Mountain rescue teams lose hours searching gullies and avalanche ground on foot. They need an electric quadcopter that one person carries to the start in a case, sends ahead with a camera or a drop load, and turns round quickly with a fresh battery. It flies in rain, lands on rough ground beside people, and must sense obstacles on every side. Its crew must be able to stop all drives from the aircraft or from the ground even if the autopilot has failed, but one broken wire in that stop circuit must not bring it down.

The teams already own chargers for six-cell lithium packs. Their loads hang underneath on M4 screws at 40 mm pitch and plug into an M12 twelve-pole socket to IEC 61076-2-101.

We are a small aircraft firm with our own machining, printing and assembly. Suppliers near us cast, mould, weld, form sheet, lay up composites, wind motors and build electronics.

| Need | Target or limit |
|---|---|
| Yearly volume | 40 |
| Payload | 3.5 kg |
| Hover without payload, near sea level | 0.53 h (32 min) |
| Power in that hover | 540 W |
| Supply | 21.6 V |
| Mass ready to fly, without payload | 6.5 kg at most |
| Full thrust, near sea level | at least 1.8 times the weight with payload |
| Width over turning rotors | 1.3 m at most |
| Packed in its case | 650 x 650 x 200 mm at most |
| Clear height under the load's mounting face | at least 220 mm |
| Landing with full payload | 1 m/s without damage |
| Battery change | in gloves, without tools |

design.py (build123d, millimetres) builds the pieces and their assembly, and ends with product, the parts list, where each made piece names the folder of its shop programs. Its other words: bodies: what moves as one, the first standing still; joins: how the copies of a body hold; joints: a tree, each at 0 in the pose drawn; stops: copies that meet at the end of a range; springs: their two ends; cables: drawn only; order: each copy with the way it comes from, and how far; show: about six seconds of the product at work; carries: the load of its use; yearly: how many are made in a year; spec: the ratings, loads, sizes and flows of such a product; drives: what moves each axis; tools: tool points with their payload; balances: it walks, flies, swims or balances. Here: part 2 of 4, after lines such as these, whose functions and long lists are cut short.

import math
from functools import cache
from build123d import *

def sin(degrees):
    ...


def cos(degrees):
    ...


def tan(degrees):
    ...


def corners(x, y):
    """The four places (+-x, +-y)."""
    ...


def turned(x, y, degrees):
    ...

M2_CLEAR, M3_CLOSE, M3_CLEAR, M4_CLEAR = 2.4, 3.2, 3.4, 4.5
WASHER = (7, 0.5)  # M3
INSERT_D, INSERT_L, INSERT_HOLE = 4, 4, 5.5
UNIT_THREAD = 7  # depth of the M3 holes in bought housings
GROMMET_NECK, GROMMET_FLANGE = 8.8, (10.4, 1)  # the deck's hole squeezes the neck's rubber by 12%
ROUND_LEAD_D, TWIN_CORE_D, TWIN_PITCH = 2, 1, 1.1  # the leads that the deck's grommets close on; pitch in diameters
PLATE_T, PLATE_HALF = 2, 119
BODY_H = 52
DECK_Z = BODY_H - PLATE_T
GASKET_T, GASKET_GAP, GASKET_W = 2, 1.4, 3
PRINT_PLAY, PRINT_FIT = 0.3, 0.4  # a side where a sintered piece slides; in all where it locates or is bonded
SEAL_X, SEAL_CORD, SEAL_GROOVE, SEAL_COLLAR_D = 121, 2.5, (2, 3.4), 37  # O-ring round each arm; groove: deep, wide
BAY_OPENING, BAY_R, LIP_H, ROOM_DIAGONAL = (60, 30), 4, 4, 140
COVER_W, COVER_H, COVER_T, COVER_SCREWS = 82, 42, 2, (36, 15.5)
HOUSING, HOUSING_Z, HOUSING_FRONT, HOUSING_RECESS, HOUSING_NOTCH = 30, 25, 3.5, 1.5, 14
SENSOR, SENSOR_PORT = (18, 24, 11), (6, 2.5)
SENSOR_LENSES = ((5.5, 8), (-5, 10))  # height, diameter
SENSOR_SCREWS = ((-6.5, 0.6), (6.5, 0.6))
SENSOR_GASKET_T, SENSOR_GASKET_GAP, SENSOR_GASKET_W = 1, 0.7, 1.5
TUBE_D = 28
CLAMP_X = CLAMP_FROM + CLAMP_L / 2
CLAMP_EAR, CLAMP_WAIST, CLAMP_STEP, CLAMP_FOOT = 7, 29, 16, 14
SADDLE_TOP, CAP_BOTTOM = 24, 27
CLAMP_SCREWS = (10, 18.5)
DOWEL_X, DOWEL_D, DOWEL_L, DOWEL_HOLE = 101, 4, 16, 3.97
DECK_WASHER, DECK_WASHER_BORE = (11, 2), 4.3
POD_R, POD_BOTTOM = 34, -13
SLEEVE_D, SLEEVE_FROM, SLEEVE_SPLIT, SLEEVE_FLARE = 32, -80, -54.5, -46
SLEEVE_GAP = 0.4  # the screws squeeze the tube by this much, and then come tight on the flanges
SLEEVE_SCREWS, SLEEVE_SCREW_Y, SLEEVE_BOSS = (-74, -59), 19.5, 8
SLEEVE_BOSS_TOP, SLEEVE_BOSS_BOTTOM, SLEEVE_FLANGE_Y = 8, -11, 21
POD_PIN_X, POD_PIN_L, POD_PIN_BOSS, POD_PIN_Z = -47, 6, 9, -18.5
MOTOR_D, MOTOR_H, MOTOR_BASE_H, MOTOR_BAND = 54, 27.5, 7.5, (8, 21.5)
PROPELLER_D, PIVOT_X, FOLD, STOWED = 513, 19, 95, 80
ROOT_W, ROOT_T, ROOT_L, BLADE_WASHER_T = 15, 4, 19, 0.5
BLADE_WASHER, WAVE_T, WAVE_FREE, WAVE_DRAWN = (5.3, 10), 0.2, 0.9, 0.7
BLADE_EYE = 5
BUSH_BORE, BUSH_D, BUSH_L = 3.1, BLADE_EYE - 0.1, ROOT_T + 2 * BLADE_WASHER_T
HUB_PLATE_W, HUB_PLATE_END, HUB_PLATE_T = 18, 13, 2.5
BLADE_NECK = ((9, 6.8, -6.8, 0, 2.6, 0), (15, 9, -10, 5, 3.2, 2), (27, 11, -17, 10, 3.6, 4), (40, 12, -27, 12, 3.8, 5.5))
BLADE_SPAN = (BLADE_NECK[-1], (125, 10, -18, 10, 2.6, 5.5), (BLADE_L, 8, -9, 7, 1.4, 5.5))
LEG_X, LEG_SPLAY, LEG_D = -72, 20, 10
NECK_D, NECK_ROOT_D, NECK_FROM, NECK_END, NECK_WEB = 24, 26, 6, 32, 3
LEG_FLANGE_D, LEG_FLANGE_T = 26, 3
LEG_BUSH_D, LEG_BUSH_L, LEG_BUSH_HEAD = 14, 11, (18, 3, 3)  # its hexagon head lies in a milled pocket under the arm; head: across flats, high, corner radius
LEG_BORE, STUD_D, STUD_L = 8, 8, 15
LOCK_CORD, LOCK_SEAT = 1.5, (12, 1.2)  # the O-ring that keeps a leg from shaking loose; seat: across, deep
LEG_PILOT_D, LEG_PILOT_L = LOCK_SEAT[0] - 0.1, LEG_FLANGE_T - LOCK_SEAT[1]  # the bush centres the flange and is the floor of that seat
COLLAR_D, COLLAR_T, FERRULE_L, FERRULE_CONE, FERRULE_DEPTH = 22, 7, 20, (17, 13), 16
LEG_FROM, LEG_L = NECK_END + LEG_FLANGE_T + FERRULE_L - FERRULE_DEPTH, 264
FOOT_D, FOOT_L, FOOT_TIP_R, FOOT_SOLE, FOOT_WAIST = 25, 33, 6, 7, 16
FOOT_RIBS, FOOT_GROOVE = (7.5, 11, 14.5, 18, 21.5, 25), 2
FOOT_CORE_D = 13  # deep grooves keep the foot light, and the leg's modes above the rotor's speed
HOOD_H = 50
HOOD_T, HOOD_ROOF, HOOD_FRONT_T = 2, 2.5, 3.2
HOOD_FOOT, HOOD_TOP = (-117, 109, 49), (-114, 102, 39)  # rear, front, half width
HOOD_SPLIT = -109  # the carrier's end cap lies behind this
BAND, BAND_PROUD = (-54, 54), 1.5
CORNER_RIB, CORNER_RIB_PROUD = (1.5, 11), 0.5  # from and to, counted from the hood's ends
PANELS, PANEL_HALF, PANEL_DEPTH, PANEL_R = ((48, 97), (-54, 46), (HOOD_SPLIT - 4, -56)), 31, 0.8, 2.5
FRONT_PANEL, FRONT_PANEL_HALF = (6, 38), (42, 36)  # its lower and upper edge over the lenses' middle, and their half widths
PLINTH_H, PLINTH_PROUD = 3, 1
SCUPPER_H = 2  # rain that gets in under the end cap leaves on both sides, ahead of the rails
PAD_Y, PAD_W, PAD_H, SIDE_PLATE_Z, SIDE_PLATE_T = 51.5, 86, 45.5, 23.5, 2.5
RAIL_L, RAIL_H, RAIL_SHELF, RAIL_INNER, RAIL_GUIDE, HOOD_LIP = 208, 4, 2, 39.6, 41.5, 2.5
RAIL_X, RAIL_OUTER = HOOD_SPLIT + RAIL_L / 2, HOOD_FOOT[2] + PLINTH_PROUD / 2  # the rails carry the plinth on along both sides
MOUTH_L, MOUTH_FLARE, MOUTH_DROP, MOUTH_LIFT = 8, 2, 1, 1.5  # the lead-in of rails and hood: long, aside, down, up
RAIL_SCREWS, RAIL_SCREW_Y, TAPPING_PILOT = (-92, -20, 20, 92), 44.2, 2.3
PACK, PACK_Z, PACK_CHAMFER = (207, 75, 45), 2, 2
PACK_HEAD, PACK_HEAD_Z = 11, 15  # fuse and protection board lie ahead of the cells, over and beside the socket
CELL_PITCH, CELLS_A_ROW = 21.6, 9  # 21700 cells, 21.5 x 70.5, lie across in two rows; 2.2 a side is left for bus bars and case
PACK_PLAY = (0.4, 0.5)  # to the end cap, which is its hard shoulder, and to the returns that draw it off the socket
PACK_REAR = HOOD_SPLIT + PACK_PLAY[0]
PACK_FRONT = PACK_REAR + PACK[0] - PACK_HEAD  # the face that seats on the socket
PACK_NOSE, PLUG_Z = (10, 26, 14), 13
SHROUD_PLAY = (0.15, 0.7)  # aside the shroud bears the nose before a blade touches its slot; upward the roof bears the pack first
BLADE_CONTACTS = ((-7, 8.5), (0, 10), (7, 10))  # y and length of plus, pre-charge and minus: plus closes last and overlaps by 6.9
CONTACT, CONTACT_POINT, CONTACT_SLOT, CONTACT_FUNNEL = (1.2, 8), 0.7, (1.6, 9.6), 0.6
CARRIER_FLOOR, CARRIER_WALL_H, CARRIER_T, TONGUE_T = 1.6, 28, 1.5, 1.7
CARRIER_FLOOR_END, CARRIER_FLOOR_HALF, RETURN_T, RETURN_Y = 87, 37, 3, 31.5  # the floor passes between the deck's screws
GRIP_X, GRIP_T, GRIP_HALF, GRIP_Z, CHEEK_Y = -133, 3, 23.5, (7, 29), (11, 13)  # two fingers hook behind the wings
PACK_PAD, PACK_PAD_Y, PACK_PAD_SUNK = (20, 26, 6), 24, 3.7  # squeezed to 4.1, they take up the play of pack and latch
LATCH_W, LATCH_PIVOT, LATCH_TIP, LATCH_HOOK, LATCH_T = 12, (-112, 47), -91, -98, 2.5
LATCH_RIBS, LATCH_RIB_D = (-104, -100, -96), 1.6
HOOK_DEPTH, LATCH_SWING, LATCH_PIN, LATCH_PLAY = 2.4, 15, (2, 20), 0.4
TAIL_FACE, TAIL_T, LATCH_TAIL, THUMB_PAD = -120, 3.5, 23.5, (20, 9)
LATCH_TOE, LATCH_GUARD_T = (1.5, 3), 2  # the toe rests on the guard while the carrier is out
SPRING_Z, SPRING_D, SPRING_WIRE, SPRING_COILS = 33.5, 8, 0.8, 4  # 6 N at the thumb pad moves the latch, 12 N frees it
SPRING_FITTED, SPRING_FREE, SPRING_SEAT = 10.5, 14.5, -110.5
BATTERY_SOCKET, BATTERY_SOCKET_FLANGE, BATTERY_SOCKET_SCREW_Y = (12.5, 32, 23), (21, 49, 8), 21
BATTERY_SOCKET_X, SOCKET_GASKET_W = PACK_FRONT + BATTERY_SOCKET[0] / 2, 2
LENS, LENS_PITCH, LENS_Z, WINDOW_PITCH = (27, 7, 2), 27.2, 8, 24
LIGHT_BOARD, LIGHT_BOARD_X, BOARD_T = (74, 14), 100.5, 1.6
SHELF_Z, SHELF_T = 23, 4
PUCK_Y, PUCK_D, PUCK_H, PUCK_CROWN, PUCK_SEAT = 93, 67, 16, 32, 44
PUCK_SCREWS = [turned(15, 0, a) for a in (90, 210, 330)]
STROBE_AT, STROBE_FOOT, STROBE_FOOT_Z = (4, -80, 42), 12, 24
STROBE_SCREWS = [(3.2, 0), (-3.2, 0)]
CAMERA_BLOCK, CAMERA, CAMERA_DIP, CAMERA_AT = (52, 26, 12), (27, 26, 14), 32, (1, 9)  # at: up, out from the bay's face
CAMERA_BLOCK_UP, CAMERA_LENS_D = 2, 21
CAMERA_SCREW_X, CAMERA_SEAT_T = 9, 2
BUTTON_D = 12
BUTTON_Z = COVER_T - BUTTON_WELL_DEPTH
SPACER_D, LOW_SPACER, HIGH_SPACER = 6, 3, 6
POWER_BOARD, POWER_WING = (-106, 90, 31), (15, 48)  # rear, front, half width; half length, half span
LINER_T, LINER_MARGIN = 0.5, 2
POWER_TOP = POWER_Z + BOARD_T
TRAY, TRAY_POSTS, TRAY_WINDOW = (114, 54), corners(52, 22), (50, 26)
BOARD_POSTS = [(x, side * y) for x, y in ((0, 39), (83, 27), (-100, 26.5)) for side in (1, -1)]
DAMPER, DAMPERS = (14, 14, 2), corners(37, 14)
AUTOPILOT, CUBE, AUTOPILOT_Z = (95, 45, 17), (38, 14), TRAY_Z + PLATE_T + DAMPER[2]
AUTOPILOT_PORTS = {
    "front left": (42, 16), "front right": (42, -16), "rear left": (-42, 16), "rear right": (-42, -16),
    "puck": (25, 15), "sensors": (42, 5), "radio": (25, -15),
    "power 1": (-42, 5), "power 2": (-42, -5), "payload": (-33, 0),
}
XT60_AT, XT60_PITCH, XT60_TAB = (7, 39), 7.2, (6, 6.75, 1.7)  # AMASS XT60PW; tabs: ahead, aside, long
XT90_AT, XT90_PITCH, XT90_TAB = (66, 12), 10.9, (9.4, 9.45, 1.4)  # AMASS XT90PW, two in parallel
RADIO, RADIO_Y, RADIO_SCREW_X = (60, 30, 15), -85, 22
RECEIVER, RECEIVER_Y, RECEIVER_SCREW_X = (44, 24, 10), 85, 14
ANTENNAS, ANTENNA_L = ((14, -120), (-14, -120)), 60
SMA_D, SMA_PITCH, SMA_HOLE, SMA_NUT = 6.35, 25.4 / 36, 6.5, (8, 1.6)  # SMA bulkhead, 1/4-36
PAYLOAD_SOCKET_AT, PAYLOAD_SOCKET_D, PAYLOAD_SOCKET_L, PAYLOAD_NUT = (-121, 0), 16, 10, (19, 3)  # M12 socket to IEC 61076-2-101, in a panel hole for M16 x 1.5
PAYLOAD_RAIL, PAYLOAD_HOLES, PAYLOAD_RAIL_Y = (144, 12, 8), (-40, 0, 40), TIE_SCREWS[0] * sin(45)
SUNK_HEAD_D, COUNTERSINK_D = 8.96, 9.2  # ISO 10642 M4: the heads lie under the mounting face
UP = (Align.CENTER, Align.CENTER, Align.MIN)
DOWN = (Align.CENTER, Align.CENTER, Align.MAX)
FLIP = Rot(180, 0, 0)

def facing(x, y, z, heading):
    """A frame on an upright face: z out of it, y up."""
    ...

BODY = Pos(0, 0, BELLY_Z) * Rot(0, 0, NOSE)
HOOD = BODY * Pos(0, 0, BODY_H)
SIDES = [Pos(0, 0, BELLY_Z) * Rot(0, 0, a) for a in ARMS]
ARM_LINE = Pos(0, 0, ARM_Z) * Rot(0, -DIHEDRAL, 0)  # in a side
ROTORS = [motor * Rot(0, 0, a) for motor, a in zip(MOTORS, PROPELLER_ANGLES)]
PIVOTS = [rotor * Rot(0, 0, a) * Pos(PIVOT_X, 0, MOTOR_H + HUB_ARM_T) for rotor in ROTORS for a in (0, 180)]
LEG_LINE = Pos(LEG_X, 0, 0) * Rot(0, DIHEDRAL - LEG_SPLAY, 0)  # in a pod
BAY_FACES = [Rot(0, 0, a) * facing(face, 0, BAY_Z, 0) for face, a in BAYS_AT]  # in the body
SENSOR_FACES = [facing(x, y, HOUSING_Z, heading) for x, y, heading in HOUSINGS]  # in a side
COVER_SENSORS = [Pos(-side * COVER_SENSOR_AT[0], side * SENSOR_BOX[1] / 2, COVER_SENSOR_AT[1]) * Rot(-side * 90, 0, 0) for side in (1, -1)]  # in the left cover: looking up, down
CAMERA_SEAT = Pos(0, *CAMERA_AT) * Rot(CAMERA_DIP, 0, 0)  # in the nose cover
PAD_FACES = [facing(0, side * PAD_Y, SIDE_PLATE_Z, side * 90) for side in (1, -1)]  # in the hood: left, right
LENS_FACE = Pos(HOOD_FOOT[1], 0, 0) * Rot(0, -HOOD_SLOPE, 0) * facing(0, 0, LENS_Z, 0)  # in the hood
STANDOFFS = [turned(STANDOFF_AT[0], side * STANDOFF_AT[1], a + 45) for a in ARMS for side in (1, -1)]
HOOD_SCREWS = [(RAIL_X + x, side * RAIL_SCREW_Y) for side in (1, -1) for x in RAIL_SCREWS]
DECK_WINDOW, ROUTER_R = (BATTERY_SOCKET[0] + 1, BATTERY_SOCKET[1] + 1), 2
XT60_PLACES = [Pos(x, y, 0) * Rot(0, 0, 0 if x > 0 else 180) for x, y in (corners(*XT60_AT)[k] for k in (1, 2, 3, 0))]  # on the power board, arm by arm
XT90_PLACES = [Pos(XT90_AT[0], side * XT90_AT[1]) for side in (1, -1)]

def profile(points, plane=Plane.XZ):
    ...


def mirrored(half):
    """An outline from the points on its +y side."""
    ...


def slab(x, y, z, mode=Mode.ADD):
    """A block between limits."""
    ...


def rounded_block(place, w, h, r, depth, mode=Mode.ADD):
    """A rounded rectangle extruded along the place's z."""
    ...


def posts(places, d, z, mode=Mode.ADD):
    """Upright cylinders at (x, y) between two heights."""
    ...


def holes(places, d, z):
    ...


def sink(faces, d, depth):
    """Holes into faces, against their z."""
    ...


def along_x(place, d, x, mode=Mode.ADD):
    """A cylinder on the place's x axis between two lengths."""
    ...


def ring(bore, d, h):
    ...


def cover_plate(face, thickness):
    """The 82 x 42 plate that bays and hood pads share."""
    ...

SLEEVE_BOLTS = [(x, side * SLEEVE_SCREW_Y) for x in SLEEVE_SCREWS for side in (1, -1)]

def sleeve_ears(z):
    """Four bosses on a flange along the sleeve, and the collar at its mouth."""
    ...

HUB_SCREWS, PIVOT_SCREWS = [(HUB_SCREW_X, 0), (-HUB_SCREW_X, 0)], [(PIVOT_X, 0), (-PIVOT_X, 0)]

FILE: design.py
def make_hub_plate():
    lean = math.degrees(math.asin((HUB_PLATE_W - HUB_PLATE_END) / 2 / PIVOT_X))
    waist = corners(HUB_PLATE_W / 2 * sin(lean), HUB_PLATE_W / 2 * cos(lean))
    ends = corners(PIVOT_X + HUB_PLATE_END / 2 * sin(lean), HUB_PLATE_END / 2 * cos(lean))
    with BuildPart() as plate:
        with BuildSketch():
            with BuildLine():
                for a, b in zip(waist, ends):
                    Line(a, b)
                for a, b, side in ((0, 1, 1), (2, 3, -1)):
                    ThreePointArc(waist[a], (0, side * HUB_PLATE_W / 2), waist[b])
                for a, b, side in ((0, 3, 1), (1, 2, -1)):
                    ThreePointArc(ends[a], (side * (PIVOT_X + HUB_PLATE_END / 2), 0), ends[b])
            make_face()
        extrude(amount=HUB_PLATE_T)
        holes(HUB_SCREWS + PIVOT_SCREWS, M3_CLOSE, (0, HUB_PLATE_T))
    return plate.part


def make_blade_bush():
    return ring(BUSH_BORE, BUSH_D, BUSH_L)


def make_blade_washer():
    return ring(*BLADE_WASHER, BLADE_WASHER_T)


def airfoil(x, lead, trail, pitch, thickness, camber, hand):
    stations = ((0.03, 0.42), (0.12, 0.8), (0.3, 1), (0.55, 0.82), (0.8, 0.48), (1, 0.14))  # share of chord, of thickness
    chord = lead - trail
    middle = [(lead - f * chord, (lead - f * chord) * tan(pitch) + 4 * f * (1 - f) * chord * camber / 100, t * thickness / 2) for f, t in stations]
    upper, lower = ([(hand * y, z + side * half) for y, z, half in middle] for side in (1, -1))
    with BuildSketch(Plane.YZ.offset(x)) as section:
        with BuildLine():
            Spline(*upper[::-1], (hand * lead, lead * tan(pitch)), *lower)
            Line(lower[-1], upper[-1])
        make_face()
    return section.sketch


@cache
def make_blade(hand):
    """hand: 1 turns anticlockwise from above, -1 clockwise."""
    with BuildPart() as blade:
        with BuildSketch(Plane.XY.offset(-ROOT_T / 2)):
            with Locations((ROOT_L / 2, 0)):
                SlotCenterToCenter(ROOT_L, ROOT_W)
        extrude(amount=ROOT_T)
        for rows in (BLADE_NECK, BLADE_SPAN):
            loft([airfoil(*row, hand) for row in rows])
        holes([(0, 0)], BLADE_EYE, (-ROOT_T, ROOT_T))
    return blade.part


# ---------------------------------------------------------------- legs


def make_leg_bracket():
    mouth, web_x, end = LEG_LINE * Pos(0, 0, -NECK_END), sum(SLEEVE_SCREWS) / 2, SLEEVE_SPLIT - PRINT_FIT
    with BuildPart() as bore:  # the bush goes in from the arm's side, and its head bears on the pocket's floor
        hexagon(LEG_BUSH_HEAD[0] + PRINT_FIT, LEG_BUSH_L, NECK_END - LEG_BUSH_L, rotation=30)
        fillet(bore.edges().filter_by(Axis.Z), LEG_BUSH_HEAD[2])
        posts([(0, 0)], LEG_BUSH_D + PRINT_FIT, (0, LEG_BUSH_L))
    with BuildPart() as bracket:
        along_x(Pos(), SLEEVE_D, (SLEEVE_FROM, end))
        sleeve_ears((SLEEVE_BOSS_BOTTOM, -SLEEVE_GAP / 2))
        with Locations(mouth):
            Cone(NECK_D / 2, NECK_ROOT_D / 2, NECK_END - NECK_FROM, align=UP)
        web = [(SLEEVE_FLANGE_Y, SLEEVE_BOSS_BOTTOM), (NECK_D / 2 - 1, 4 - NECK_END)]  # from the flanges down to the neck
        extrude(profile(web + [(-y, z) for y, z in web[::-1]], Plane.YZ.offset(web_x)), amount=NECK_WEB / 2, both=True)
        slab((SLEEVE_FROM - 10, SLEEVE_SPLIT), (-POD_R, POD_R), (-SLEEVE_GAP / 2, SLEEVE_D), Mode.SUBTRACT)
        for x in ((SLEEVE_FROM - 10, SLEEVE_FROM), (end, 0)):
            slab(x, (-POD_R, POD_R), (POD_PIN_Z, 0), Mode.SUBTRACT)
        along_x(Pos(), TUBE_D, (SLEEVE_FROM, SLEEVE_SPLIT), Mode.SUBTRACT)
        holes(SLEEVE_BOLTS, M3_CLEAR, (SLEEVE_BOSS_BOTTOM, 0))
        add(bore.part.moved(mouth), mode=Mode.SUBTRACT)
    return bracket.part


def make_leg_bush():
    """The leg's stud draws bush and flange together, metal on metal, with the bracket's neck trapped between them."""
    r, pilot = LEG_BUSH_D / 2, LEG_PILOT_D / 2
    with BuildPart() as bush:
        revolve(profile([(0, -LEG_PILOT_L), (pilot - 0.3, -LEG_PILOT_L), (pilot, 0.3 - LEG_PILOT_L), (pilot, 0), (r - 0.2, 0), (r, 0.2), (r, LEG_BUSH_L), (0, LEG_BUSH_L)]), Axis.Z)
        hexagon(LEG_BUSH_HEAD[0], LEG_BUSH_L, LEG_BUSH_HEAD[1])
        fillet([e for e in bush.edges().filter_by(Axis.Z) if e.center().Z > LEG_BUSH_L], LEG_BUSH_HEAD[2])
        holes([(0, 0)], STUD_D, (-LEG_PILOT_L, LEG_BUSH_L + LEG_BUSH_HEAD[1]))
    return bush.part


def make_leg_flange():
    with BuildPart() as flange:
        Cylinder(LEG_FLANGE_D / 2, LEG_FLANGE_T, align=UP)
        chamfer(flange.edges().filter_by(GeomType.CIRCLE), 0.5)
        Hole(LOCK_SEAT[0] / 2)
    return flange.part


RELIEF_D, RELIEF_W = 6.2, 2.5


def make_leg_ferrule():
    r, collar = STUD_D / 2, COLLAR_D / 2
    with BuildPart() as ferrule:
        revolve(profile([(0, STUD_L), (r - 0.9, STUD_L), (r, STUD_L - 0.9), (r, RELIEF_W), (RELIEF_D / 2, RELIEF_W), (RELIEF_D / 2, 0), (collar - 0.5, 0), (collar, -0.5), (collar, 1 - COLLAR_T), (collar - 1, -COLLAR_T),
                         (FERRULE_CONE[0] / 2, -COLLAR_T), (FERRULE_CONE[1] / 2, -FERRULE_L), (0, -FERRULE_L)]), Axis.Z)
        holes([(0, 0)], LEG_D + 0.1, (-FERRULE_L, FERRULE_DEPTH - FERRULE_L))
    return ferrule.part


def make_leg():
    return ring(LEG_BORE, LEG_D, LEG_L)


def make_foot():
    flank = (FOOT_TIP_R * sin(50), FOOT_TIP_R * (1 - cos(50)))
    with BuildPart() as foot:
        with BuildSketch(Plane.XZ):
            with BuildLine():
                RadiusArc((0, 0), flank, -FOOT_TIP_R)
                Spline(flank, (FOOT_D / 2 - 2.5, FOOT_WAIST - 6.5), (FOOT_D / 2, FOOT_WAIST), (FOOT_D / 2 - 2, FOOT_WAIST + 8), (LEG_D / 2 + 1.5, FOOT_L))
                Polyline((LEG_D / 2 + 1.5, FOOT_L), (LEG_D / 2, FOOT_L), (LEG_D / 2, FOOT_SOLE), (0, FOOT_SOLE), (0, 0))
            make_face()
            with Locations(*[((FOOT_CORE_D + FOOT_D) / 2, z) for z in FOOT_RIBS]):
                RectangleRounded(FOOT_D, FOOT_GROOVE, 0.5, mode=Mode.SUBTRACT)
        revolve(axis=Axis.Z)
    return foot.part


# ---------------------------------------------------------------- battery hood, carrier and latch


def hood_form(foot, top, h=HOOD_H):
    """The tapered block between two rectangles (rear, front, half width)."""
    with BuildPart() as form:
        extrude(profile([(-foot[2], 0), (foot[2], 0), (top[2], HOOD_H), (-top[2], HOOD_H)], Plane.YZ), amount=200, both=True)
        extrude(profile([(foot[0], 0), (foot[1], 0), (top[1], HOOD_H), (top[0], HOOD_H)]), amount=100, both=True, mode=Mode.INTERSECT)
        if h < HOOD_H:
            split(bisect_by=Plane.XY.offset(h), keep=Keep.BOTTOM)
    return form.part


@cache
def hood_skin():
    with BuildPart() as skin:
        add(hood_form(HOOD_FOOT, HOOD_TOP))
        fillet([e for e in skin.edges() if e.center().Z > 1], 1.2)
        for end, inward in ((0, 1), (1, -1)):  # a rib up each corner of the sides
            add(hood_form(*[(*sorted(face[end] + inward * x for x in CORNER_RIB), face[2] + CORNER_RIB_PROUD) for face in (HOOD_FOOT, HOOD_TOP)], HOOD_H - 1.5))
    return skin.part


def hood_mouth():
    """The funnel that leads the carrier in: walls and roof, and the lip over the rails."""
    lip, roof = RAIL_H + HOOD_LIP, HOOD_H - HOOD_ROOF
    with BuildPart() as mouth:
        for x, more in ((HOOD_SPLIT, 0.8), (HOOD_SPLIT + 3, 0)):
            wall = [(HOOD_FOOT[2] + (HOOD_TOP[2] - HOOD_FOOT[2]) * z / HOOD_H - HOOD_T + more, z) for z in (lip, roof + more)]
            add(profile(wall + [(-y, z) for y, z in wall[::-1]], Plane.YZ.offset(x)))
        loft()
        extrude(profile(mirrored([(HOOD_SPLIT, RAIL_INNER + MOUTH_FLARE), (HOOD_SPLIT + MOUTH_L, RAIL_INNER)]), Plane.XY), amount=lip, dir=(0, 0, 1))
        extrude(profile([(HOOD_SPLIT, RAIL_H), (HOOD_SPLIT, RAIL_H + MOUTH_LIFT), (HOOD_SPLIT + MOUTH_L, RAIL_H)]), amount=RAIL_GUIDE + MOUTH_FLARE, both=True)
    return mouth.part


def make_hood():
    wide = HOOD_FOOT[2] + 10
    rail_end, board = RAIL_X + RAIL_L / 2 + 0.2, LIGHT_BOARD[0] / 2
    with BuildPart() as room:
        add(hood_form(*[(rear, front - HOOD_FRONT_T, half - HOOD_T) for rear, front, half in (HOOD_FOOT, HOOD_TOP)], HOOD_H - HOOD_ROOF))
        for side in (1, -1):  # the lip that keeps the carrier down, and the cheeks of the light board
            slab((HOOD_FOOT[0], HOOD_FOOT[1]), (side * RAIL_INNER, side * wide), (0, RAIL_H + HOOD_LIP), Mode.SUBTRACT)
            slab((rail_end, HOOD_FOOT[1]), (side * (board - 2), side * wide), (0, LIGHT_BOARD[1] + 2), Mode.SUBTRACT)
        holes(HOOD_SCREWS, 7, (0, 13.5))
    with BuildPart() as band:
        add(hood_form(*[(*BAND, end[2] + BAND_PROUD) for end in (HOOD_FOOT, HOOD_TOP)], HOOD_H - 1.5))
        fillet([e for e in band.edges() if e.center().Z > 1], 1.2)
        split(bisect_by=Plane.XY.offset(RAIL_H))
    with BuildPart() as pad:
        rounded_block(Pos(0, PAD_H / 2 - SIDE_PLATE_Z), PAD_W, PAD_H, 2.5, RAIL_INNER - PAD_Y)
        fillet(pad.edges().group_by(Axis.Z)[-1], 1)
        rounded_block(Pos(0, 2.5), BAY_OPENING[0], 22, 4, -5, Mode.SUBTRACT)  # a blind pocket, to save weight
    with BuildPart() as hood:
        add(hood_skin())
        add(band.part)
        with Locations(*PAD_FACES):
            add(pad.part)
        plinth = HOOD_FOOT[1] + PLINTH_PROUD - rail_end
        rounded_block(Pos(rail_end + plinth / 2, 0), plinth, 2 * RAIL_OUTER, 1.5, PLINTH_H)
        split(bisect_by=Plane.YZ.offset(HOOD_SPLIT))
        add(room.part, mode=Mode.SUBTRACT)
        slab((HOOD_SPLIT, rail_end), (-RAIL_OUTER - 0.2, RAIL_OUTER + 0.2), (0, RAIL_H), Mode.SUBTRACT)
        slab((rail_end, HOOD_FOOT[1] - HOOD_FRONT_T), (-wide, wide), (0, SCUPPER_H), Mode.SUBTRACT)  # scuppers
        add(hood_mouth(), mode=Mode.SUBTRACT)
        for rear, front in PANELS:
            rounded_block(Pos((rear + front) / 2, 0, HOOD_H), front - rear, 2 * PANEL_HALF, PANEL_R, -PANEL_DEPTH, Mode.SUBTRACT)
        panel = list(zip(FRONT_PANEL_HALF, FRONT_PANEL))
        extrude(profile(panel + [(-y, z) for y, z in panel[::-1]], Plane(LENS_FACE)), amount=PANEL_DEPTH, both=True, mode=Mode.SUBTRACT)
        # The latch's land, with the ramp that lifts the hook and the window that it drops into
        land = HOOD_H - PANEL_DEPTH
        extrude(profile([(HOOD_SPLIT, land), (HOOD_SPLIT + 4, HOOD_H), (LATCH_TIP + 2, HOOD_H), (LATCH_TIP + 3, land)]), amount=LATCH_W / 2 + 1, both=True)
        slab((LATCH_HOOK - LATCH_PLAY, LATCH_TIP + 0.5), (-LATCH_W / 2 + 1, LATCH_W / 2 - 1), (HOOD_H - HOOD_ROOF, HOOD_H), Mode.SUBTRACT)
        sink([face * Pos(x, y) for face in PAD_FACES for x, y in corners(*COVER_SCREWS)], INSERT_D, INSERT_HOLE)
        holes(HOOD_SCREWS, TAPPING_PILOT, (RAIL_H, 12))
        # Charge light: a rebate for the lenses, three windows, slots for the board
        rounded_block(LENS_FACE, 2 * LENS_PITCH + LENS[0] + 2 * PRINT_PLAY, LENS[1] + 2 * PRINT_PLAY, 0.5, -LENS[2], Mode.SUBTRACT)
        for k in (-1, 0, 1):
            rounded_block(LENS_FACE * Pos(k * WINDOW_PITCH, 0), 20, 4, 1, -HOOD_FRONT_T - 0.5, Mode.SUBTRACT)
        slab((LIGHT_BOARD_X - PRINT_FIT / 2, LIGHT_BOARD_X + BOARD_T + PRINT_FIT / 2), (-board - PRINT_PLAY, board + PRINT_PLAY), (0, LIGHT_BOARD[1] + PRINT_PLAY), Mode.SUBTRACT)
    return hood.part


def rail_edge(y, by):
    """A line along the rail that gives way at both ends."""
    return [(-RAIL_L / 2, y + by), (MOUTH_L - RAIL_L / 2, y), (RAIL_L / 2 - MOUTH_L, y), (RAIL_L / 2, y + by)]


def make_battery_rail():
    end = RAIL_L / 2
    with BuildPart() as rebate:
        extrude(profile(rail_edge(RAIL_GUIDE, MOUTH_FLARE) + [(end, 0), (-end, 0)], Plane.XY), amount=RAIL_H, dir=(0, 0, 1))
        extrude(profile(rail_edge(RAIL_SHELF, -MOUTH_DROP) + [(end, RAIL_H), (-end, RAIL_H)]), amount=HOOD_FOOT[2], both=True, mode=Mode.INTERSECT)
    with BuildPart() as rail:
        extrude(profile(rail_edge(RAIL_INNER, MOUTH_FLARE) + [(end, RAIL_OUTER), (-end, RAIL_OUTER)], Plane.XY), amount=RAIL_H, dir=(0, 0, 1))
        add(rebate.part, mode=Mode.SUBTRACT)
        holes([(x, RAIL_SCREW_Y) for x in RAIL_SCREWS], M3_CLOSE, (0, RAIL_H))
    return rail.part


TOE_Z = LATCH_TAIL - LATCH_TOE[1]
LATCH_STOP = LATCH_PIVOT[0] + turned(TAIL_FACE - LATCH_PIVOT[0], TOE_Z - LATCH_PIVOT[1], LATCH_SWING)[0]


def carrier_grip():
    """Two cheeks that shield the thumb pad, each with a wing for a finger."""
    (low, high), (inside, outside) = GRIP_Z, CHEEK_Y
    with BuildPart() as grip:
        extrude(profile([(HOOD_SPLIT - 2, low), (GRIP_X, low), (GRIP_X, high), (HOOD_SPLIT - 2, high + 14)]), amount=outside, both=True)
        rounded_block(facing(GRIP_X, 0, (low + high) / 2, 0), 2 * GRIP_HALF, high - low, 7, GRIP_T)
        fillet([e for e in grip.edges().filter_by(Axis.Z) if abs(e.center().X - GRIP_X - GRIP_T) < 0.01 and abs(abs(e.center().Y) - outside) < 0.01], 2)
        slab((GRIP_X, HOOD_SPLIT), (-inside, inside), (0, HOOD_H), Mode.SUBTRACT)
    return grip.part


def make_battery_carrier():
    inner, floor, stop, slot = PACK[1] / 2 + PRINT_PLAY, PACK_Z - CARRIER_FLOOR, PACK_FRONT + PACK_PLAY[1], LATCH_W / 2 + PRINT_PLAY
    front, return_top = stop + RETURN_T, PACK_HEAD_Z - 0.5
    outer, tongue, tip, guard = inner + CARRIER_T, RAIL_GUIDE - PRINT_PLAY, CARRIER_FLOOR_END - 1, TAIL_FACE - LATCH_TOE[0] - PRINT_FIT
    with BuildPart() as tongues:  # their tips taper both ways
        extrude(profile(mirrored([(HOOD_SPLIT, tongue), (tip - 6, tongue), (tip, outer)]), Plane.XY.offset(RAIL_SHELF)), amount=TONGUE_T, dir=(0, 0, 1))
        extrude(profile([(tip - 12, RAIL_SHELF), (tip, RAIL_SHELF + 0.8), (tip, RAIL_SHELF)]), amount=tongue, both=True, mode=Mode.SUBTRACT)
    with BuildPart() as trough:
        extrude(profile(mirrored([(HOOD_SPLIT - 5, outer), (front - 2.5, outer), (front, outer - 2.5)]), Plane.XY.offset(floor)), amount=CARRIER_WALL_H - floor, dir=(0, 0, 1))
        for side in (1, -1):  # it passes between the deck's screws
            relief = [(CARRIER_FLOOR_HALF, floor), (CARRIER_FLOOR_HALF + CARRIER_FLOOR, PACK_Z), (outer, PACK_Z), (outer, floor)]
            extrude(profile([(side * y, z) for y, z in relief], Plane.YZ), amount=PACK[0], both=True, mode=Mode.SUBTRACT)
        extrude(profile([(CARRIER_FLOOR_END - 6, floor), (CARRIER_FLOOR_END, floor + 0.8), (CARRIER_FLOOR_END, PACK_Z), (front, PACK_Z), (front, floor)]), amount=outer, both=True, mode=Mode.SUBTRACT)
    with BuildPart() as bed:  # the pack's room, between the end cap and the two returns
        slab((HOOD_SPLIT, stop), (-inner, inner), (PACK_Z, HOOD_H))
        chamfer(bed.edges().filter_by(Axis.X).group_by(Axis.Z)[0], PACK_CHAMFER - 0.5)
        slab((stop, front), (-RETURN_Y, RETURN_Y), (0, HOOD_H))
        extrude(profile([(stop, return_top - 1), (stop + 1, return_top), (front, return_top), (front, HOOD_H), (stop, HOOD_H)]), amount=inner, both=True)
    with BuildPart() as carrier:
        add(hood_skin())
        split(bisect_by=Plane.YZ.offset(HOOD_SPLIT), keep=Keep.BOTTOM)
        split(bisect_by=Plane.XY.offset(RAIL_SHELF))  # the end cap passes over the deck's screws
        add([trough.part, tongues.part, carrier_grip()])
        add(bed.part, mode=Mode.SUBTRACT)
        slab((stop - 1.5, front), (-outer, outer), (return_top, HOOD_H), Mode.SUBTRACT)
        for x in (-70, -10, 50):  # windows to push the pack out
            rounded_block(Pos(x, 0, 0), 44, 46, 8, PACK_Z, Mode.SUBTRACT)
        for side in (1, -1):
            rounded_block(facing(HOOD_SPLIT, side * PACK_PAD_Y, PACK_Z + PACK[2] / 2, 180), PACK_PAD[0] + 1, PACK_PAD[1] + 1, 2.5, PACK_PAD_SUNK, Mode.SUBTRACT)
        # The latch's pocket with its two stops, its pin's hole and the groove that the pin goes in by
        slab((HOOD_FOOT[0], LATCH_STOP), (-CHEEK_Y[0], CHEEK_Y[0]), (TOE_Z - 2, LATCH_TAIL + THUMB_PAD[1] + 1), Mode.SUBTRACT)
        slab((HOOD_FOOT[0], SPRING_SEAT - 1.5), (-slot, slot), (LATCH_TAIL, HOOD_H), Mode.SUBTRACT)
        slab((HOOD_FOOT[0], HOOD_SPLIT), (-slot, slot), (LATCH_PIVOT[1] - 6, HOOD_H), Mode.SUBTRACT)
        slab((guard - LATCH_GUARD_T, guard), (-CHEEK_Y[0], CHEEK_Y[0]), (TOE_Z - 5, LATCH_TAIL - 1))
        along_x(Pos(0, 0, SPRING_Z), SPRING_D + 0.6, (SPRING_SEAT - 2, SPRING_SEAT), Mode.SUBTRACT)
        along_x(Pos(LATCH_PIVOT[0], 0, LATCH_PIVOT[1]) * Rot(0, 0, 90), LATCH_PIN[0] + PRINT_PLAY, (-LATCH_PIN[1] / 2, LATCH_PIN[1] / 2), Mode.SUBTRACT)
        slab((HOOD_FOOT[0], LATCH_PIVOT[0] + 1.3), (-HOOD_FOOT[2], -LATCH_PIN[1] / 2), (LATCH_PIVOT[1] - 1.3, LATCH_PIVOT[1] + 1.3), Mode.SUBTRACT)
    return carrier.part


def make_latch():
    (x, z), top, back, knee = LATCH_PIVOT, HOOD_H + LATCH_T, TAIL_FACE - TAIL_T, SPRING_Z + SPRING_D / 2 + 1
    with BuildPart() as latch:
        extrude(profile([(TAIL_FACE, TOE_Z), (TAIL_FACE, knee), (x + 2.4, z - 2.5), (x + 2.4, HOOD_H), (LATCH_TIP, HOOD_H), (LATCH_TIP + 1, HOOD_H + 1), (LATCH_TIP - 1, top), (x - 1, top),
                         (back, knee + 1), (back, LATCH_TAIL), (TAIL_FACE - LATCH_TOE[0], LATCH_TAIL), (TAIL_FACE - LATCH_TOE[0], TOE_Z)]), amount=LATCH_W / 2, both=True)
        hook = [(LATCH_HOOK, HOOD_H), (LATCH_HOOK, HOOD_H - HOOK_DEPTH), (LATCH_HOOK + 1, HOOD_H - HOOK_DEPTH), (LATCH_TIP, HOOD_H)]  # with its lead-in
        extrude(profile(hook), amount=LATCH_W / 2 - 1.6, both=True)
        for rib in LATCH_RIBS:
            along_x(Pos(rib, 0, top - LATCH_RIB_D / 4) * Rot(0, 0, 90), LATCH_RIB_D, (1 - LATCH_W / 2, LATCH_W / 2 - 1))
        rounded_block(facing(back, 0, LATCH_TAIL + THUMB_PAD[1] / 2, 0), *THUMB_PAD, 2, TAIL_T)
        along_x(Pos(x, 0, z) * Rot(0, 0, 90), LATCH_PIN[0] + PRINT_PLAY, (-LATCH_W, LATCH_W), Mode.SUBTRACT)
        along_x(Pos(0, 0, SPRING_Z), SPRING_D + 0.6, (SPRING_SEAT - SPRING_FITTED, TAIL_FACE + 1), Mode.SUBTRACT)
    return latch.part


def make_latch_spring():
    return ring(SPRING_D - 2 * SPRING_WIRE, SPRING_D, SPRING_FITTED)


def make_pack_pad():
    with BuildPart() as pad:
        rounded_block(Pos(), *PACK_PAD[:2], 2, PACK_PAD[2])
    return pad.part


def make_battery_pack():
    length, width, h = PACK
    r, middle, top = (length - PACK_HEAD - (CELLS_A_ROW - 1) * CELL_PITCH) / 2, PACK_Z + h / 2, PACK_Z + h
    cells = [PACK_REAR + r + k * CELL_PITCH for k in range(CELLS_A_ROW)]
    notch = BATTERY_SOCKET[1] / 2 + 1
    with BuildPart() as head:  # with fuse and protection board; it passes over the socket
        slab((PACK_FRONT, PACK_FRONT + PACK_HEAD), (-width / 2, width / 2), (PACK_HEAD_Z, top))
        chamfer(head.edges().group_by(Axis.X)[-1], 1)
        slab((PACK_FRONT, PACK_FRONT + PACK_HEAD), (-notch, notch), (0, BATTERY_SOCKET[2] + 1), Mode.SUBTRACT)
    with BuildPart() as pack:
        with BuildSketch(Plane.XZ):  # the cells in their case
            with Locations(*[(x, middle + row * CELL_PITCH / 2) for x in cells[1:-1] for row in (1, -1)]):
                Circle(r)
            with Locations((PACK_REAR, middle)):
                RectangleRounded(2 * r - 4, h, 5, align=(Align.MIN, Align.CENTER))
            for start, high in ((cells[0], h - 2), (cells[-1], h)):
                with Locations((start, middle)):
                    Rectangle(PACK_FRONT - start, high, align=(Align.MIN, Align.CENTER))
        extrude(amount=width / 2, both=True)
        add(head.part)
        for y, z in corners(width / 2, h / 2):  # the cells' shoulders
            edge = [(y - math.copysign(PACK_CHAMFER, y), middle + z), (y, middle + z), (y, middle + z - math.copysign(PACK_CHAMFER, z))]
            extrude(profile(edge, Plane.YZ), amount=length, both=True, mode=Mode.SUBTRACT)
        rounded_block(facing(PACK_FRONT, 0, PLUG_Z, 0), *PACK_NOSE[1:], 2, PACK_NOSE[0])
        chamfer([e for e in pack.edges() if abs(e.center().X - PACK_FRONT - PACK_NOSE[0]) < 0.01 and abs(e.center().Y) < notch], 1)
        for y, _ in BLADE_CONTACTS:
            mouth = facing(PACK_FRONT + PACK_NOSE[0], y, PLUG_Z, 180)
            with BuildSketch(Plane(mouth)):
                Rectangle(*[size + 2 * CONTACT_FUNNEL for size in CONTACT_SLOT])
            extrude(amount=CONTACT_FUNNEL, taper=45, mode=Mode.SUBTRACT)
            with Locations(mouth):
                Box(*CONTACT_SLOT, PACK_NOSE[0], align=UP, mode=Mode.SUBTRACT)
    return pack.part

def make_battery_socket():
    (depth, width, h), (thick, high) = BATTERY_SOCKET, CONTACT
    floor = PACK_NOSE[0] - depth / 2 + PRINT_PLAY
    with BuildPart() as socket:
        rounded_block(Pos(0, 0, -PLATE_T), *BATTERY_SOCKET_FLANGE[:2], ROUTER_R, -BATTERY_SOCKET_FLANGE[2])  # it lies under the deck
        rounded_block(Pos(0, 0, -PLATE_T), *[size + 2 * SOCKET_GASKET_W + PRINT_FIT for size in DECK_WINDOW], ROUTER_R + SOCKET_GASKET_W, -GASKET_GAP, Mode.SUBTRACT)
        rounded_block(Pos(0, 0, h), depth, width, 1.5, -h - PLATE_T - GASKET_GAP)
        rounded_block(facing(floor, 0, PLUG_Z, 180), *[size + 2 * play for size, play in zip(PACK_NOSE[1:], SHROUD_PLAY)], 2, depth, Mode.SUBTRACT)
        chamfer(socket.faces().filter_by(Plane.YZ).filter_by(lambda face: face.inner_wires())[0].inner_wires()[0].edges(), 0.8)
        for y, length in BLADE_CONTACTS:  # pointed blades
            tip = floor - length
            extrude(profile([(x, y + aside) for x, aside in mirrored([(floor, thick / 2), (tip + CONTACT_POINT, thick / 2), (tip, thick / 4)])], Plane.XY.offset(PLUG_Z)), amount=high / 2, both=True)
        holes([(0, BATTERY_SOCKET_SCREW_Y), (0, -BATTERY_SOCKET_SCREW_Y)], 3, (-PLATE_T - UNIT_THREAD, -PLATE_T))
    return socket.part


def make_light_lens():
    with BuildPart() as lens:
        rounded_block(Pos(), *LENS[:2], 0.5, LENS[2])
    return lens.part


def make_light_board():
    with BuildPart() as board:
        Box(*LIGHT_BOARD, BOARD_T, align=UP)
    return board.part


# ---------------------------------------------------------------- satellite puck, strobe, camera, sensors


def side_bracket(side, root, tip, seat):
    """A plate on one of the hood's pads, with a ribbed shelf that runs out to a round seat."""
    y = side * (PAD_Y + SIDE_PLATE_T)
    cover_plate(PAD_FACES[side < 0], SIDE_PLATE_T)
    extrude(profile([(tip[0] - root, y), (tip[0] + root, y), (tip[0] + seat / 2 - 1, tip[1]), (tip[0] - seat / 2 + 1, tip[1])], Plane.XY.offset(SHELF_Z)), amount=SHELF_T, dir=(0, 0, -1))
    posts([tip], seat, (SHELF_Z - SHELF_T, SHELF_Z))
    extrude(profile([(y, 8), (y, SHELF_Z - SHELF_T), (tip[1] - side * 7, SHELF_Z - SHELF_T)], Plane.YZ.offset(tip[0])), amount=1.5, both=True)


def make_puck_bracket():
    with BuildPart() as bracket:
        side_bracket(1, 32, (0, PUCK_Y), PUCK_SEAT)
        holes([(x, PUCK_Y + y) for x, y in PUCK_SCREWS], M3_CLEAR, (SHELF_Z - SHELF_T, SHELF_Z))
    return bracket.part


def make_strobe_bracket():
    with BuildPart() as bracket:
        side_bracket(-1, 14, STROBE_AT[:2], 22)
        rounded_block(Pos(*STROBE_AT[:2], SHELF_Z), STROBE_FOOT + 4, STROBE_FOOT + 4, 4, STROBE_FOOT_Z - SHELF_Z + 1.5)
        rounded_block(Pos(*STROBE_AT[:2], STROBE_FOOT_Z), STROBE_FOOT + PRINT_FIT, STROBE_FOOT + PRINT_FIT, 2, 2, Mode.SUBTRACT)
        holes([(STROBE_AT[0] + x, STROBE_AT[1] + y) for x, y in STROBE_SCREWS], M3_CLEAR, (SHELF_Z - SHELF_T, STROBE_FOOT_Z))
    return bracket.part


def puck_windows():
    with BuildPart() as windows:
        for side in (1, -1):
            slab((-5, 5), (side * (PUCK_CROWN / 2 + 4), side * PUCK_D), (6, PUCK_H))
    return windows.part


def puck_form():
    r = PUCK_D / 2
    return profile([(0, 0), (r - 4, 0), (r, 3), (r, 10), (r - 1, 11), (PUCK_CROWN / 2 + 1, PUCK_H - 1.5), (PUCK_CROWN / 2, PUCK_H), (0, PUCK_H)])


def make_satellite_puck():
    with BuildPart() as puck:
        revolve(puck_form(), Axis.Z)
        add(puck_windows(), mode=Mode.SUBTRACT)
        holes(PUCK_SCREWS, 3, (0, UNIT_THREAD))
    return puck.part


def make_puck_light():
    with BuildPart() as light:
        revolve(puck_form(), Axis.Z)
        add(puck_windows(), mode=Mode.INTERSECT)
        split(bisect_by=Plane.XZ)
    return light.part


STROBE_RIM, STROBE_FRONT = 23, 27  # from its foot


def make_strobe():
    drop = STROBE_FOOT_Z - STROBE_AT[2]
    with BuildPart() as strobe:
        with BuildSketch():
            with BuildLine():
                Spline((STROBE_RIM, 10.5), (14, 7.5), (5, 8.5), (-7, 13))
                ThreePointArc((-7, 13), (-10.5, 11), (-12, 6))
                Polyline((-12, 6), (-12, 0), (STROBE_RIM + 2, 0), (STROBE_RIM + 2, 9.5), (STROBE_FRONT, 9.5), (STROBE_FRONT, 11.5), (STROBE_RIM, 11.5), (STROBE_RIM, 10.5))
            make_face()
        revolve(axis=Axis.X)
        rounded_block(Pos(0, 0, drop), STROBE_FOOT, STROBE_FOOT, 2, -drop)
        holes(STROBE_SCREWS, 3, (drop, drop + UNIT_THREAD))
    return strobe.part


def make_strobe_lens():
    with BuildPart() as lens:
        with BuildSketch():
            with BuildLine():
                Polyline((STROBE_FRONT + 3.5, 0), (STROBE_RIM + 2, 0), (STROBE_RIM + 2, 9.5), (STROBE_FRONT, 9.5))
                RadiusArc((STROBE_FRONT, 9.5), (STROBE_FRONT + 3.5, 0), 15)
            make_face()
        revolve(axis=Axis.X)
    return lens.part


def make_camera():
    w, h, depth = CAMERA
    r = CAMERA_LENS_D / 2
    with BuildPart() as camera:
        rounded_block(Pos(), w, h, 4, depth)
        chamfer(camera.edges().group_by(Axis.Z)[-1], 2)
        revolve(profile([(0, depth), (7.5, depth), (7.5, depth + 5), (r - 1, depth + 6), (r, depth + 7), (r, depth + 13), (r - 1, depth + 14), (r - 2.5, depth + 14), (r - 3.5, depth + 12.5), (0, depth + 13.5)]), Axis.Z)
        holes([(CAMERA_SCREW_X, 0), (-CAMERA_SCREW_X, 0)], 2, (0, 5))
    return camera.part


def make_range_sensor():
    w, h, depth = SENSOR
    with BuildPart() as sensor:
        rounded_block(Pos(), w, h, 1, -depth)
        for y, d in SENSOR_LENSES:
            with Locations((0, y, 0)):
                Cylinder(d / 2, 2, align=UP)
            with Locations((0, y, 2)):
                Cone(d / 2 - 0.8, d / 4, 1, align=UP)
        with Locations(*[(0, side * SENSOR_PORT[0], -depth) for side in (1, -1)]):
            Box(8, 4, SENSOR_PORT[1], align=DOWN)  # bus in, bus out
        holes(SENSOR_SCREWS, 2, (-5, 0))
    return sensor.part


def make_arming_button():
    with BuildPart() as button:
        revolve(profile([(0, -16), (4, -16), (4, -11), (BUTTON_D / 2, -11), (BUTTON_D / 2, 0), (7.5, 0), (7.5, 1), (6.5, 1.8), (4.5, 1.8), (4.5, 3), (0, 3)]), Axis.Z)
    return button.part


# ---------------------------------------------------------------- avionics and power


def power_board_outline(margin=0):
    (rear, front, half), (wing, span) = POWER_BOARD, POWER_WING
    left = [(front, half), (wing, half), (wing, span), (-wing, span), (-wing, half), (rear, half)]
    with BuildSketch() as outline:
        Polygon(*mirrored([(x + math.copysign(margin, x), y + margin) for x, y in left]), align=None)
        fillet(outline.vertices(), 1)
    return outline.sketch


def socket_pins(place, pitch):
    return [tuple((place * Pos(0, side * pitch / 2)).position)[:2] for side in (1, -1)]


def make_power_board():
    with BuildPart() as board:
        extrude(power_board_outline(), amount=BOARD_T)
        holes(TRAY_POSTS + BOARD_POSTS, M3_CLOSE, (0, BOARD_T))
        holes([pin for place in XT60_PLACES for pin in socket_pins(place, XT60_PITCH)], 2.7, (0, BOARD_T))
        holes([pin for place in XT90_PLACES for pin in socket_pins(place, XT90_PITCH)], 3.8, (0, BOARD_T))
        with BuildSketch():
            for places, (ahead, aside, long) in ((XT60_PLACES, XT60_TAB), (XT90_PLACES, XT90_TAB)):
                with Locations(*[place * Pos(ahead, side * aside) for place in places for side in (1, -1)]):
                    SlotOverall(long, 0.6)
        extrude(amount=BOARD_T, mode=Mode.SUBTRACT)
    return board.part


def make_board_liner():
    with BuildPart() as liner:
        extrude(power_board_outline(LINER_MARGIN), amount=LINER_T)
        holes(TRAY_POSTS + BOARD_POSTS, SPACER_D + 0.5, (0, LINER_T))
    return liner.part


def board_pins(pitch, d, h, tab):
    """Two bent pins from a socket's back into the board, and two tabs that hold its body down."""
    posts(socket_pins(Pos(), pitch), d, (-BOARD_T - 1.2, h / 2 + d / 2))
    for side in (1, -1):
        slab((0, 4), (side * pitch / 2 - d / 4, side * pitch / 2 + d / 4), (h / 2 - d / 2, h / 2 + d / 4))
        slab((tab[0] - 0.4, tab[0] + 0.4), (side * tab[1] - 0.2, side * tab[1] + 0.2), (-BOARD_T - 0.8, h / 2))


def keyed(x, w, h, z, minus, mode=Mode.ADD):
    """The XT section, with two corners cut off on the side of its minus pole."""
    key = h / 3
    half = [(-w / 2, h / 2), (w / 2 - key, h / 2), (w / 2, h / 2 - key)]
    extrude(profile([(minus * y, z + up) for y, up in mirrored(half)], Plane.YZ.offset(x[0])), amount=x[1] - x[0], dir=(1, 0, 0), mode=mode)


XT60, XT60_NOSE, XT60_MOUTH, XT60_END = (15.5, 8), (13.4, 6.2), 8, 26
XT90, XT90_NOSE, XT90_MOUTH, XT90_END = (21, 10), (18.6, 8), 24.5, 38
XT60_MINUS, XT90_MINUS = -1, 1  # the side, along y, of pin 1
PLUG_GRIP = 0.04


def make_motor_socket():
    with BuildPart() as socket:
        slab((2, XT60_MOUTH), (-XT60[0] / 2, XT60[0] / 2), (0, XT60[1]))
        keyed((XT60_MOUTH, XT60_MOUTH + 7.4), *XT60_NOSE, XT60[1] / 2, XT60_MINUS)
        board_pins(XT60_PITCH, 2.6, XT60[1], XT60_TAB)
    return socket.part


def make_motor_plug():
    with BuildPart() as plug:
        keyed((XT60_MOUTH, XT60_END), *XT60, XT60[1] / 2, XT60_MINUS)
        keyed((XT60_MOUTH, XT60_MOUTH + 7.6), *[size - PLUG_GRIP for size in XT60_NOSE], XT60[1] / 2, XT60_MINUS, Mode.SUBTRACT)
    return plug.part


def make_main_socket():
    with BuildPart() as socket:
        keyed((3, XT90_MOUTH), *XT90, XT90[1] / 2, XT90_MINUS)
        keyed((XT90_MOUTH - 11.2, XT90_MOUTH), *[size - PLUG_GRIP for size in XT90_NOSE], XT90[1] / 2, XT90_MINUS, Mode.SUBTRACT)
        board_pins(XT90_PITCH, 3.7, XT90[1], XT90_TAB)
    return socket.part


def make_main_plug():
    with BuildPart() as plug:
        keyed((XT90_MOUTH, XT90_END), *XT90, XT90[1] / 2, XT90_MINUS)
        keyed((XT90_MOUTH - 11, XT90_MOUTH), *XT90_NOSE, XT90[1] / 2, XT90_MINUS)
    return plug.part


def make_low_spacer():
    return ring(M3_CLOSE, SPACER_D, LOW_SPACER)


def make_high_spacer():
    return ring(M3_CLOSE, SPACER_D, HIGH_SPACER)


def make_tray():
    with BuildPart() as tray:
        rounded_block(Pos(), *TRAY, 5, PLATE_T)
        rounded_block(Pos(), *TRAY_WINDOW, 5, PLATE_T, Mode.SUBTRACT)
        holes(TRAY_POSTS, M3_CLEAR, (0, PLATE_T))
    return tray.part


def make_damper():
    with BuildPart() as damper:
        rounded_block(Pos(), *DAMPER[:2], 2, DAMPER[2])
    return damper.part


def make_autopilot():
    with BuildPart() as autopilot:
        rounded_block(Pos(), *AUTOPILOT[:2], 3, AUTOPILOT[2])
        rounded_block(Pos(0, 0, AUTOPILOT[2]), CUBE[0], CUBE[0], 2, CUBE[1])
        chamfer(autopilot.edges().group_by(Axis.Z)[-1], 1.5)
        with Locations(*[(x, y, AUTOPILOT[2]) for x, y in AUTOPILOT_PORTS.values()]):
            Box(4.5, 8, 2, align=UP)  # JST GH sockets
    return autopilot.part


def make_radio():
    length, width, h = RADIO
    with BuildPart() as radio:
        rounded_block(Pos(), length, width, 2, h)
        with Locations((0, 0, h)):
            with GridLocations(3, 1, 7, 1):
                Box(1.5, width, 2, align=DOWN, mode=Mode.SUBTRACT)
        holes([(RADIO_SCREW_X, 0), (-RADIO_SCREW_X, 0)], 3, (0, UNIT_THREAD))
    return radio.part


def make_cut_off_receiver():
    with BuildPart() as receiver:
        rounded_block(Pos(), *RECEIVER[:2], 2, RECEIVER[2])
        chamfer(receiver.edges().group_by(Axis.Z)[-1], 1)
        holes([(RECEIVER_SCREW_X, 0), (-RECEIVER_SCREW_X, 0)], 3, (0, UNIT_THREAD))
    return receiver.part


def make_antenna():
    with BuildPart() as antenna:
        revolve(profile([(0, -8), (SMA_D / 2, -8), (SMA_D / 2, 0), (5, 0), (5, 12), (4, 14), (3.2, ANTENNA_L - 2), (2, ANTENNA_L), (0, ANTENNA_L)]), Axis.Z)
    return antenna.part


def make_payload_socket():
    r, bore = PAYLOAD_SOCKET_D / 2, 6
    with BuildPart() as socket:
        revolve(profile([(0, -PAYLOAD_SOCKET_L), (r, -PAYLOAD_SOCKET_L), (r, 0), (7.5, 0), (7.5, 7.5), (7, 8), (bore, 8), (bore, 0), (4, 0), (4, 7), (0, 7)]), Axis.Z)
        hexagon(PAYLOAD_NUT[0] + 1, 0, 3)
        with BuildSketch():
            Circle(bore)
            Circle(4, mode=Mode.SUBTRACT)
        extrude(amount=3, mode=Mode.SUBTRACT)  # the plug's locking collar screws in here
    return socket.part


def make_payload_rail():
    with BuildPart() as rail:
        Box(*PAYLOAD_RAIL, align=UP)
        with Locations(Pos(PAYLOAD_RAIL_Y, 0) * FLIP, Pos(-PAYLOAD_RAIL_Y, 0) * FLIP):
            CounterSinkHole(M4_CLEAR / 2, COUNTERSINK_D / 2, counter_sink_angle=90)
        holes([(x, 0) for x in PAYLOAD_HOLES], 4, (0, PAYLOAD_RAIL[2]))
    return rail.part


def make_deck_washer():
    r, h = DECK_WASHER[0] / 2, DECK_WASHER[1]
    with BuildPart() as washer:
        revolve(profile([(DECK_WASHER_BORE / 2, 0), (r, 0), (r, h - 1), (r - 1, h), (DECK_WASHER_BORE / 2, h)]), Axis.Z)
    return washer.part


# ---------------------------------------------------------------- standard parts


def hexagon(across_flats, z, depth, mode=Mode.ADD, rotation=0):
    with BuildSketch(Plane.XY.offset(z)) as outline:
        RegularPolygon(across_flats / 2, 6, major_radius=False, rotation=rotation)
    extrude(outline.sketch, amount=depth, mode=mode)


@cache
def make_cap_screw(d, length):
    """ISO 4762."""
    head, key = {2: (3.8, 1.5), 3: (5.5, 2.5)}[d]
    with BuildPart() as screw:
        Cylinder(head / 2, d, align=UP)
        chamfer(screw.edges().group_by(Axis.Z)[-1], d / 12)
        Cylinder(d / 2, length, align=DOWN)
        hexagon(key, d, -0.55 * d, Mode.SUBTRACT)
    return screw.part


def make_washer_screw(d, length):
    """ISO 4762 with a captive washer, DIN 6900."""
    with BuildPart() as screw:
        add(make_cap_screw(d, length).moved(Pos(0, 0, WASHER[1])))
        Cylinder(WASHER[0] / 2, WASHER[1], align=UP)
    return screw.part


def make_sunk_screw(d, length):
    """ISO 10642."""
    with BuildPart() as screw:
        revolve(profile([(0, 0), (SUNK_HEAD_D / 2, 0), (d / 2, (d - SUNK_HEAD_D) / 2), (d / 2, -length), (0, -length)]), Axis.Z)
        hexagon(2.5, 0, -1.5, Mode.SUBTRACT)
    return screw.part


@cache
def make_button_screw(d, length):
    """ISO 7380."""
    head, high, key = {3: (5.7, 1.65, 2), 4: (7.6, 2.2, 2.5)}[d]
    with BuildPart() as screw:
        with BuildSketch(Plane.XZ):
            with BuildLine():
                Polyline((0.42 * d, high), (0, high), (0, -length), (d / 2, -length), (d / 2, 0), (head / 2, 0), (head / 2, 0.15 * high))
                RadiusArc((head / 2, 0.15 * high), (0.42 * d, high), -d)
            make_face()
        revolve(axis=Axis.Z)
        hexagon(key, high, -0.6 * high, Mode.SUBTRACT)
    return screw.part


@cache
def make_pan_screw(d, length):
    """ISO 7045, and the self-tapping screw."""
    head, high = {2: (4, 1.6), 2.9: (5.5, 2.4)}[d]
    with BuildPart() as screw:
        Cylinder(head / 2, high, align=UP)
        fillet(screw.edges().group_by(Axis.Z)[-1], high / 2)
        Cylinder(d / 2, length, align=DOWN)
        with Locations(Pos(0, 0, high), Pos(0, 0, high) * Rot(0, 0, 90)):
            Box(head / 2, d / 5, high / 2, align=DOWN, mode=Mode.SUBTRACT)
    return screw.part


@cache
def make_lock_nut():
    """ISO 10511, M3."""
    with BuildPart() as nut:
        hexagon(5.5, 0, 2.4)
        Cylinder(2.6, 4, align=UP)
        Hole(1.5)
    return nut.part


def make_flange_nut():
    """DIN 6926, M3."""
    with BuildPart() as nut:
        Cylinder(4, 0.8, align=UP)
        hexagon(5.5, 0, 3)
        Cylinder(2.6, 4.4, align=UP)
        Hole(1.5)
    return nut.part


@cache
def make_thin_nut(d, across_flats):
    """ISO 4035."""
    with BuildPart() as nut:
        hexagon(across_flats, 0, d / 2)
        Hole(d / 2)
    return nut.part


def make_panel_nut(d, across_flats, h):
    with BuildPart() as nut:
        hexagon(across_flats, 0, h)
        Hole(d / 2)
    return nut.part


def make_o_ring(bore, cord):
    with BuildPart() as o_ring:
        Torus((bore + cord) / 2, cord / 2)
    return o_ring.part


def deck_grommet(bores, bore_d):
    r, (d, t) = GROMMET_NECK / 2, GROMMET_FLANGE
    with BuildPart() as grommet:
        revolve(profile([(0, -t), (r - 0.7, -t), (r + 0.3, 0), (r, 0), (r, PLATE_T), (d / 2, PLATE_T), (d / 2 - 0.5, PLATE_T + t), (0, PLATE_T + t)]), Axis.Z)
        holes(bores, bore_d, (-t, PLATE_T + t))
    return grommet.part


def make_deck_grommet():
    return deck_grommet([(0, 0)], ROUND_LEAD_D)


def make_twin_grommet():
    return deck_grommet([(0, side * TWIN_PITCH * TWIN_CORE_D / 2) for side in (1, -1)], TWIN_CORE_D)


def make_insert():
    with BuildPart() as insert:
        Cylinder(INSERT_D / 2, INSERT_L, align=DOWN)
        Hole(1.5)
    return insert.part


def make_dowel(d, length):
    """ISO 2338."""
    with BuildPart() as dowel:
        Cylinder(d / 2, length, align=UP)
        chamfer(dowel.edges().filter_by(GeomType.CIRCLE), d / 10)
    return dowel.part


def make_wave_washer():
    (bore, d), top, foot = BLADE_WASHER, BLADE_WASHER_T, BLADE_WASHER_T - WAVE_DRAWN
    with BuildPart() as washer:
        with BuildSketch(Plane.YZ):
            with BuildLine():
                for edge, crest in ((foot, top - WAVE_T), (foot + WAVE_T, top)):
                    ThreePointArc((-d / 2 - 0.1, edge), (0, crest), (d / 2 + 0.1, edge))
                for y in (-d / 2 - 0.1, d / 2 + 0.1):
                    Line((y, foot), (y, foot + WAVE_T))
            make_face()
        extrude(amount=d, both=True)
        posts([(0, 0)], d, (-1, 1), Mode.INTERSECT)
        holes([(0, 0)], bore, (-1, 1))
    return washer.part


# ---------------------------------------------------------------- where each copy stands


def spread(frames, places, z=0, turn=Pos()):
    return [frame * Pos(x, y, z) * turn for frame in frames for x, y in places]


def each(frames, place):
    return [frame * place for frame in frames]


BAYS, PADS = [BODY * face for face in BAY_FACES], [HOOD * face for face in PAD_FACES]
CLAMPS = each(SIDES, Pos(CLAMP_X, 0, 0))
SENSORS = [side * face * Pos(0, 0, -HOUSING_FRONT) for side in SIDES for face in SENSOR_FACES] + [BAYS[1] * face for face in COVER_SENSORS]  # eight in the wall, two in the left cover
BLADES = each(PIVOTS, Pos(0, 0, BUSH_L / 2))
HUBS = each(ROTORS, Pos(0, 0, MOTOR_H))
XT60S = [BODY * Pos(0, 0, POWER_TOP) * place for place in XT60_PLACES]
XT90S = [BODY * Pos(0, 0, POWER_TOP) * place for place in XT90_PLACES]
PUCK = HOOD * Pos(0, PUCK_Y, SHELF_Z)

AT = {
    "Belly plate": [BODY],
    "Deck": [BODY * Pos(0, 0, DECK_Z)],
    "Wall": SIDES[:1],
    "Gasket": [SIDES[0] * Pos(0, 0, z) for z in (PLATE_T, DECK_Z - GASKET_T)],
    "Standoff": spread([BODY], STANDOFFS, PLATE_T),
    "Belly screw": spread([BODY], STANDOFFS, 0, FLIP),
    "Deck screw": spread([BODY], STANDOFFS, BODY_H),
    "Arm seal": each(SIDES, ARM_LINE * facing(SEAL_X, 0, 0, 0)),
    "Bay gasket": each(BAYS, Pos(0, 0, -GASKET_T)),
    "Sensor gasket": SENSORS,
    "Range sensor": SENSORS,
    "Sensor screw": spread(SENSORS, SENSOR_SCREWS, HOUSING_FRONT - HOUSING_RECESS),
    "Wall insert": spread(BAYS, corners(*COVER_SCREWS)),
    "Cover screw": spread(BAYS, corners(*COVER_SCREWS), COVER_T),
    "Nose cover": BAYS[:1],
    "Left cover": BAYS[1:2],
    "Right cover": BAYS[2:3],
    "Camera": [BAYS[0] * CAMERA_SEAT],
    "Camera gasket": [BAYS[0] * CAMERA_SEAT * Pos(0, 0, -SENSOR_GASKET_T)],
    "Camera screw": spread([BAYS[0] * CAMERA_SEAT], [(CAMERA_SCREW_X, 0), (-CAMERA_SCREW_X, 0)], -CAMERA_SEAT_T, FLIP),
    "Arming button": [BAYS[2] * Pos(0, 0, BUTTON_Z)],
    "Button nut": [BAYS[2] * Pos(0, 0, BUTTON_Z - COVER_T) * FLIP],
    "Clamp saddle": CLAMPS,
    "Clamp cap": CLAMPS,
    "Clamp screw": spread(CLAMPS, corners(*CLAMP_SCREWS), CAP_BOTTOM + CLAMP_EAR),
    "Dowel": each(SIDES, Pos(DOWEL_X, 0, DECK_Z - DOWEL_L - 0.5)),
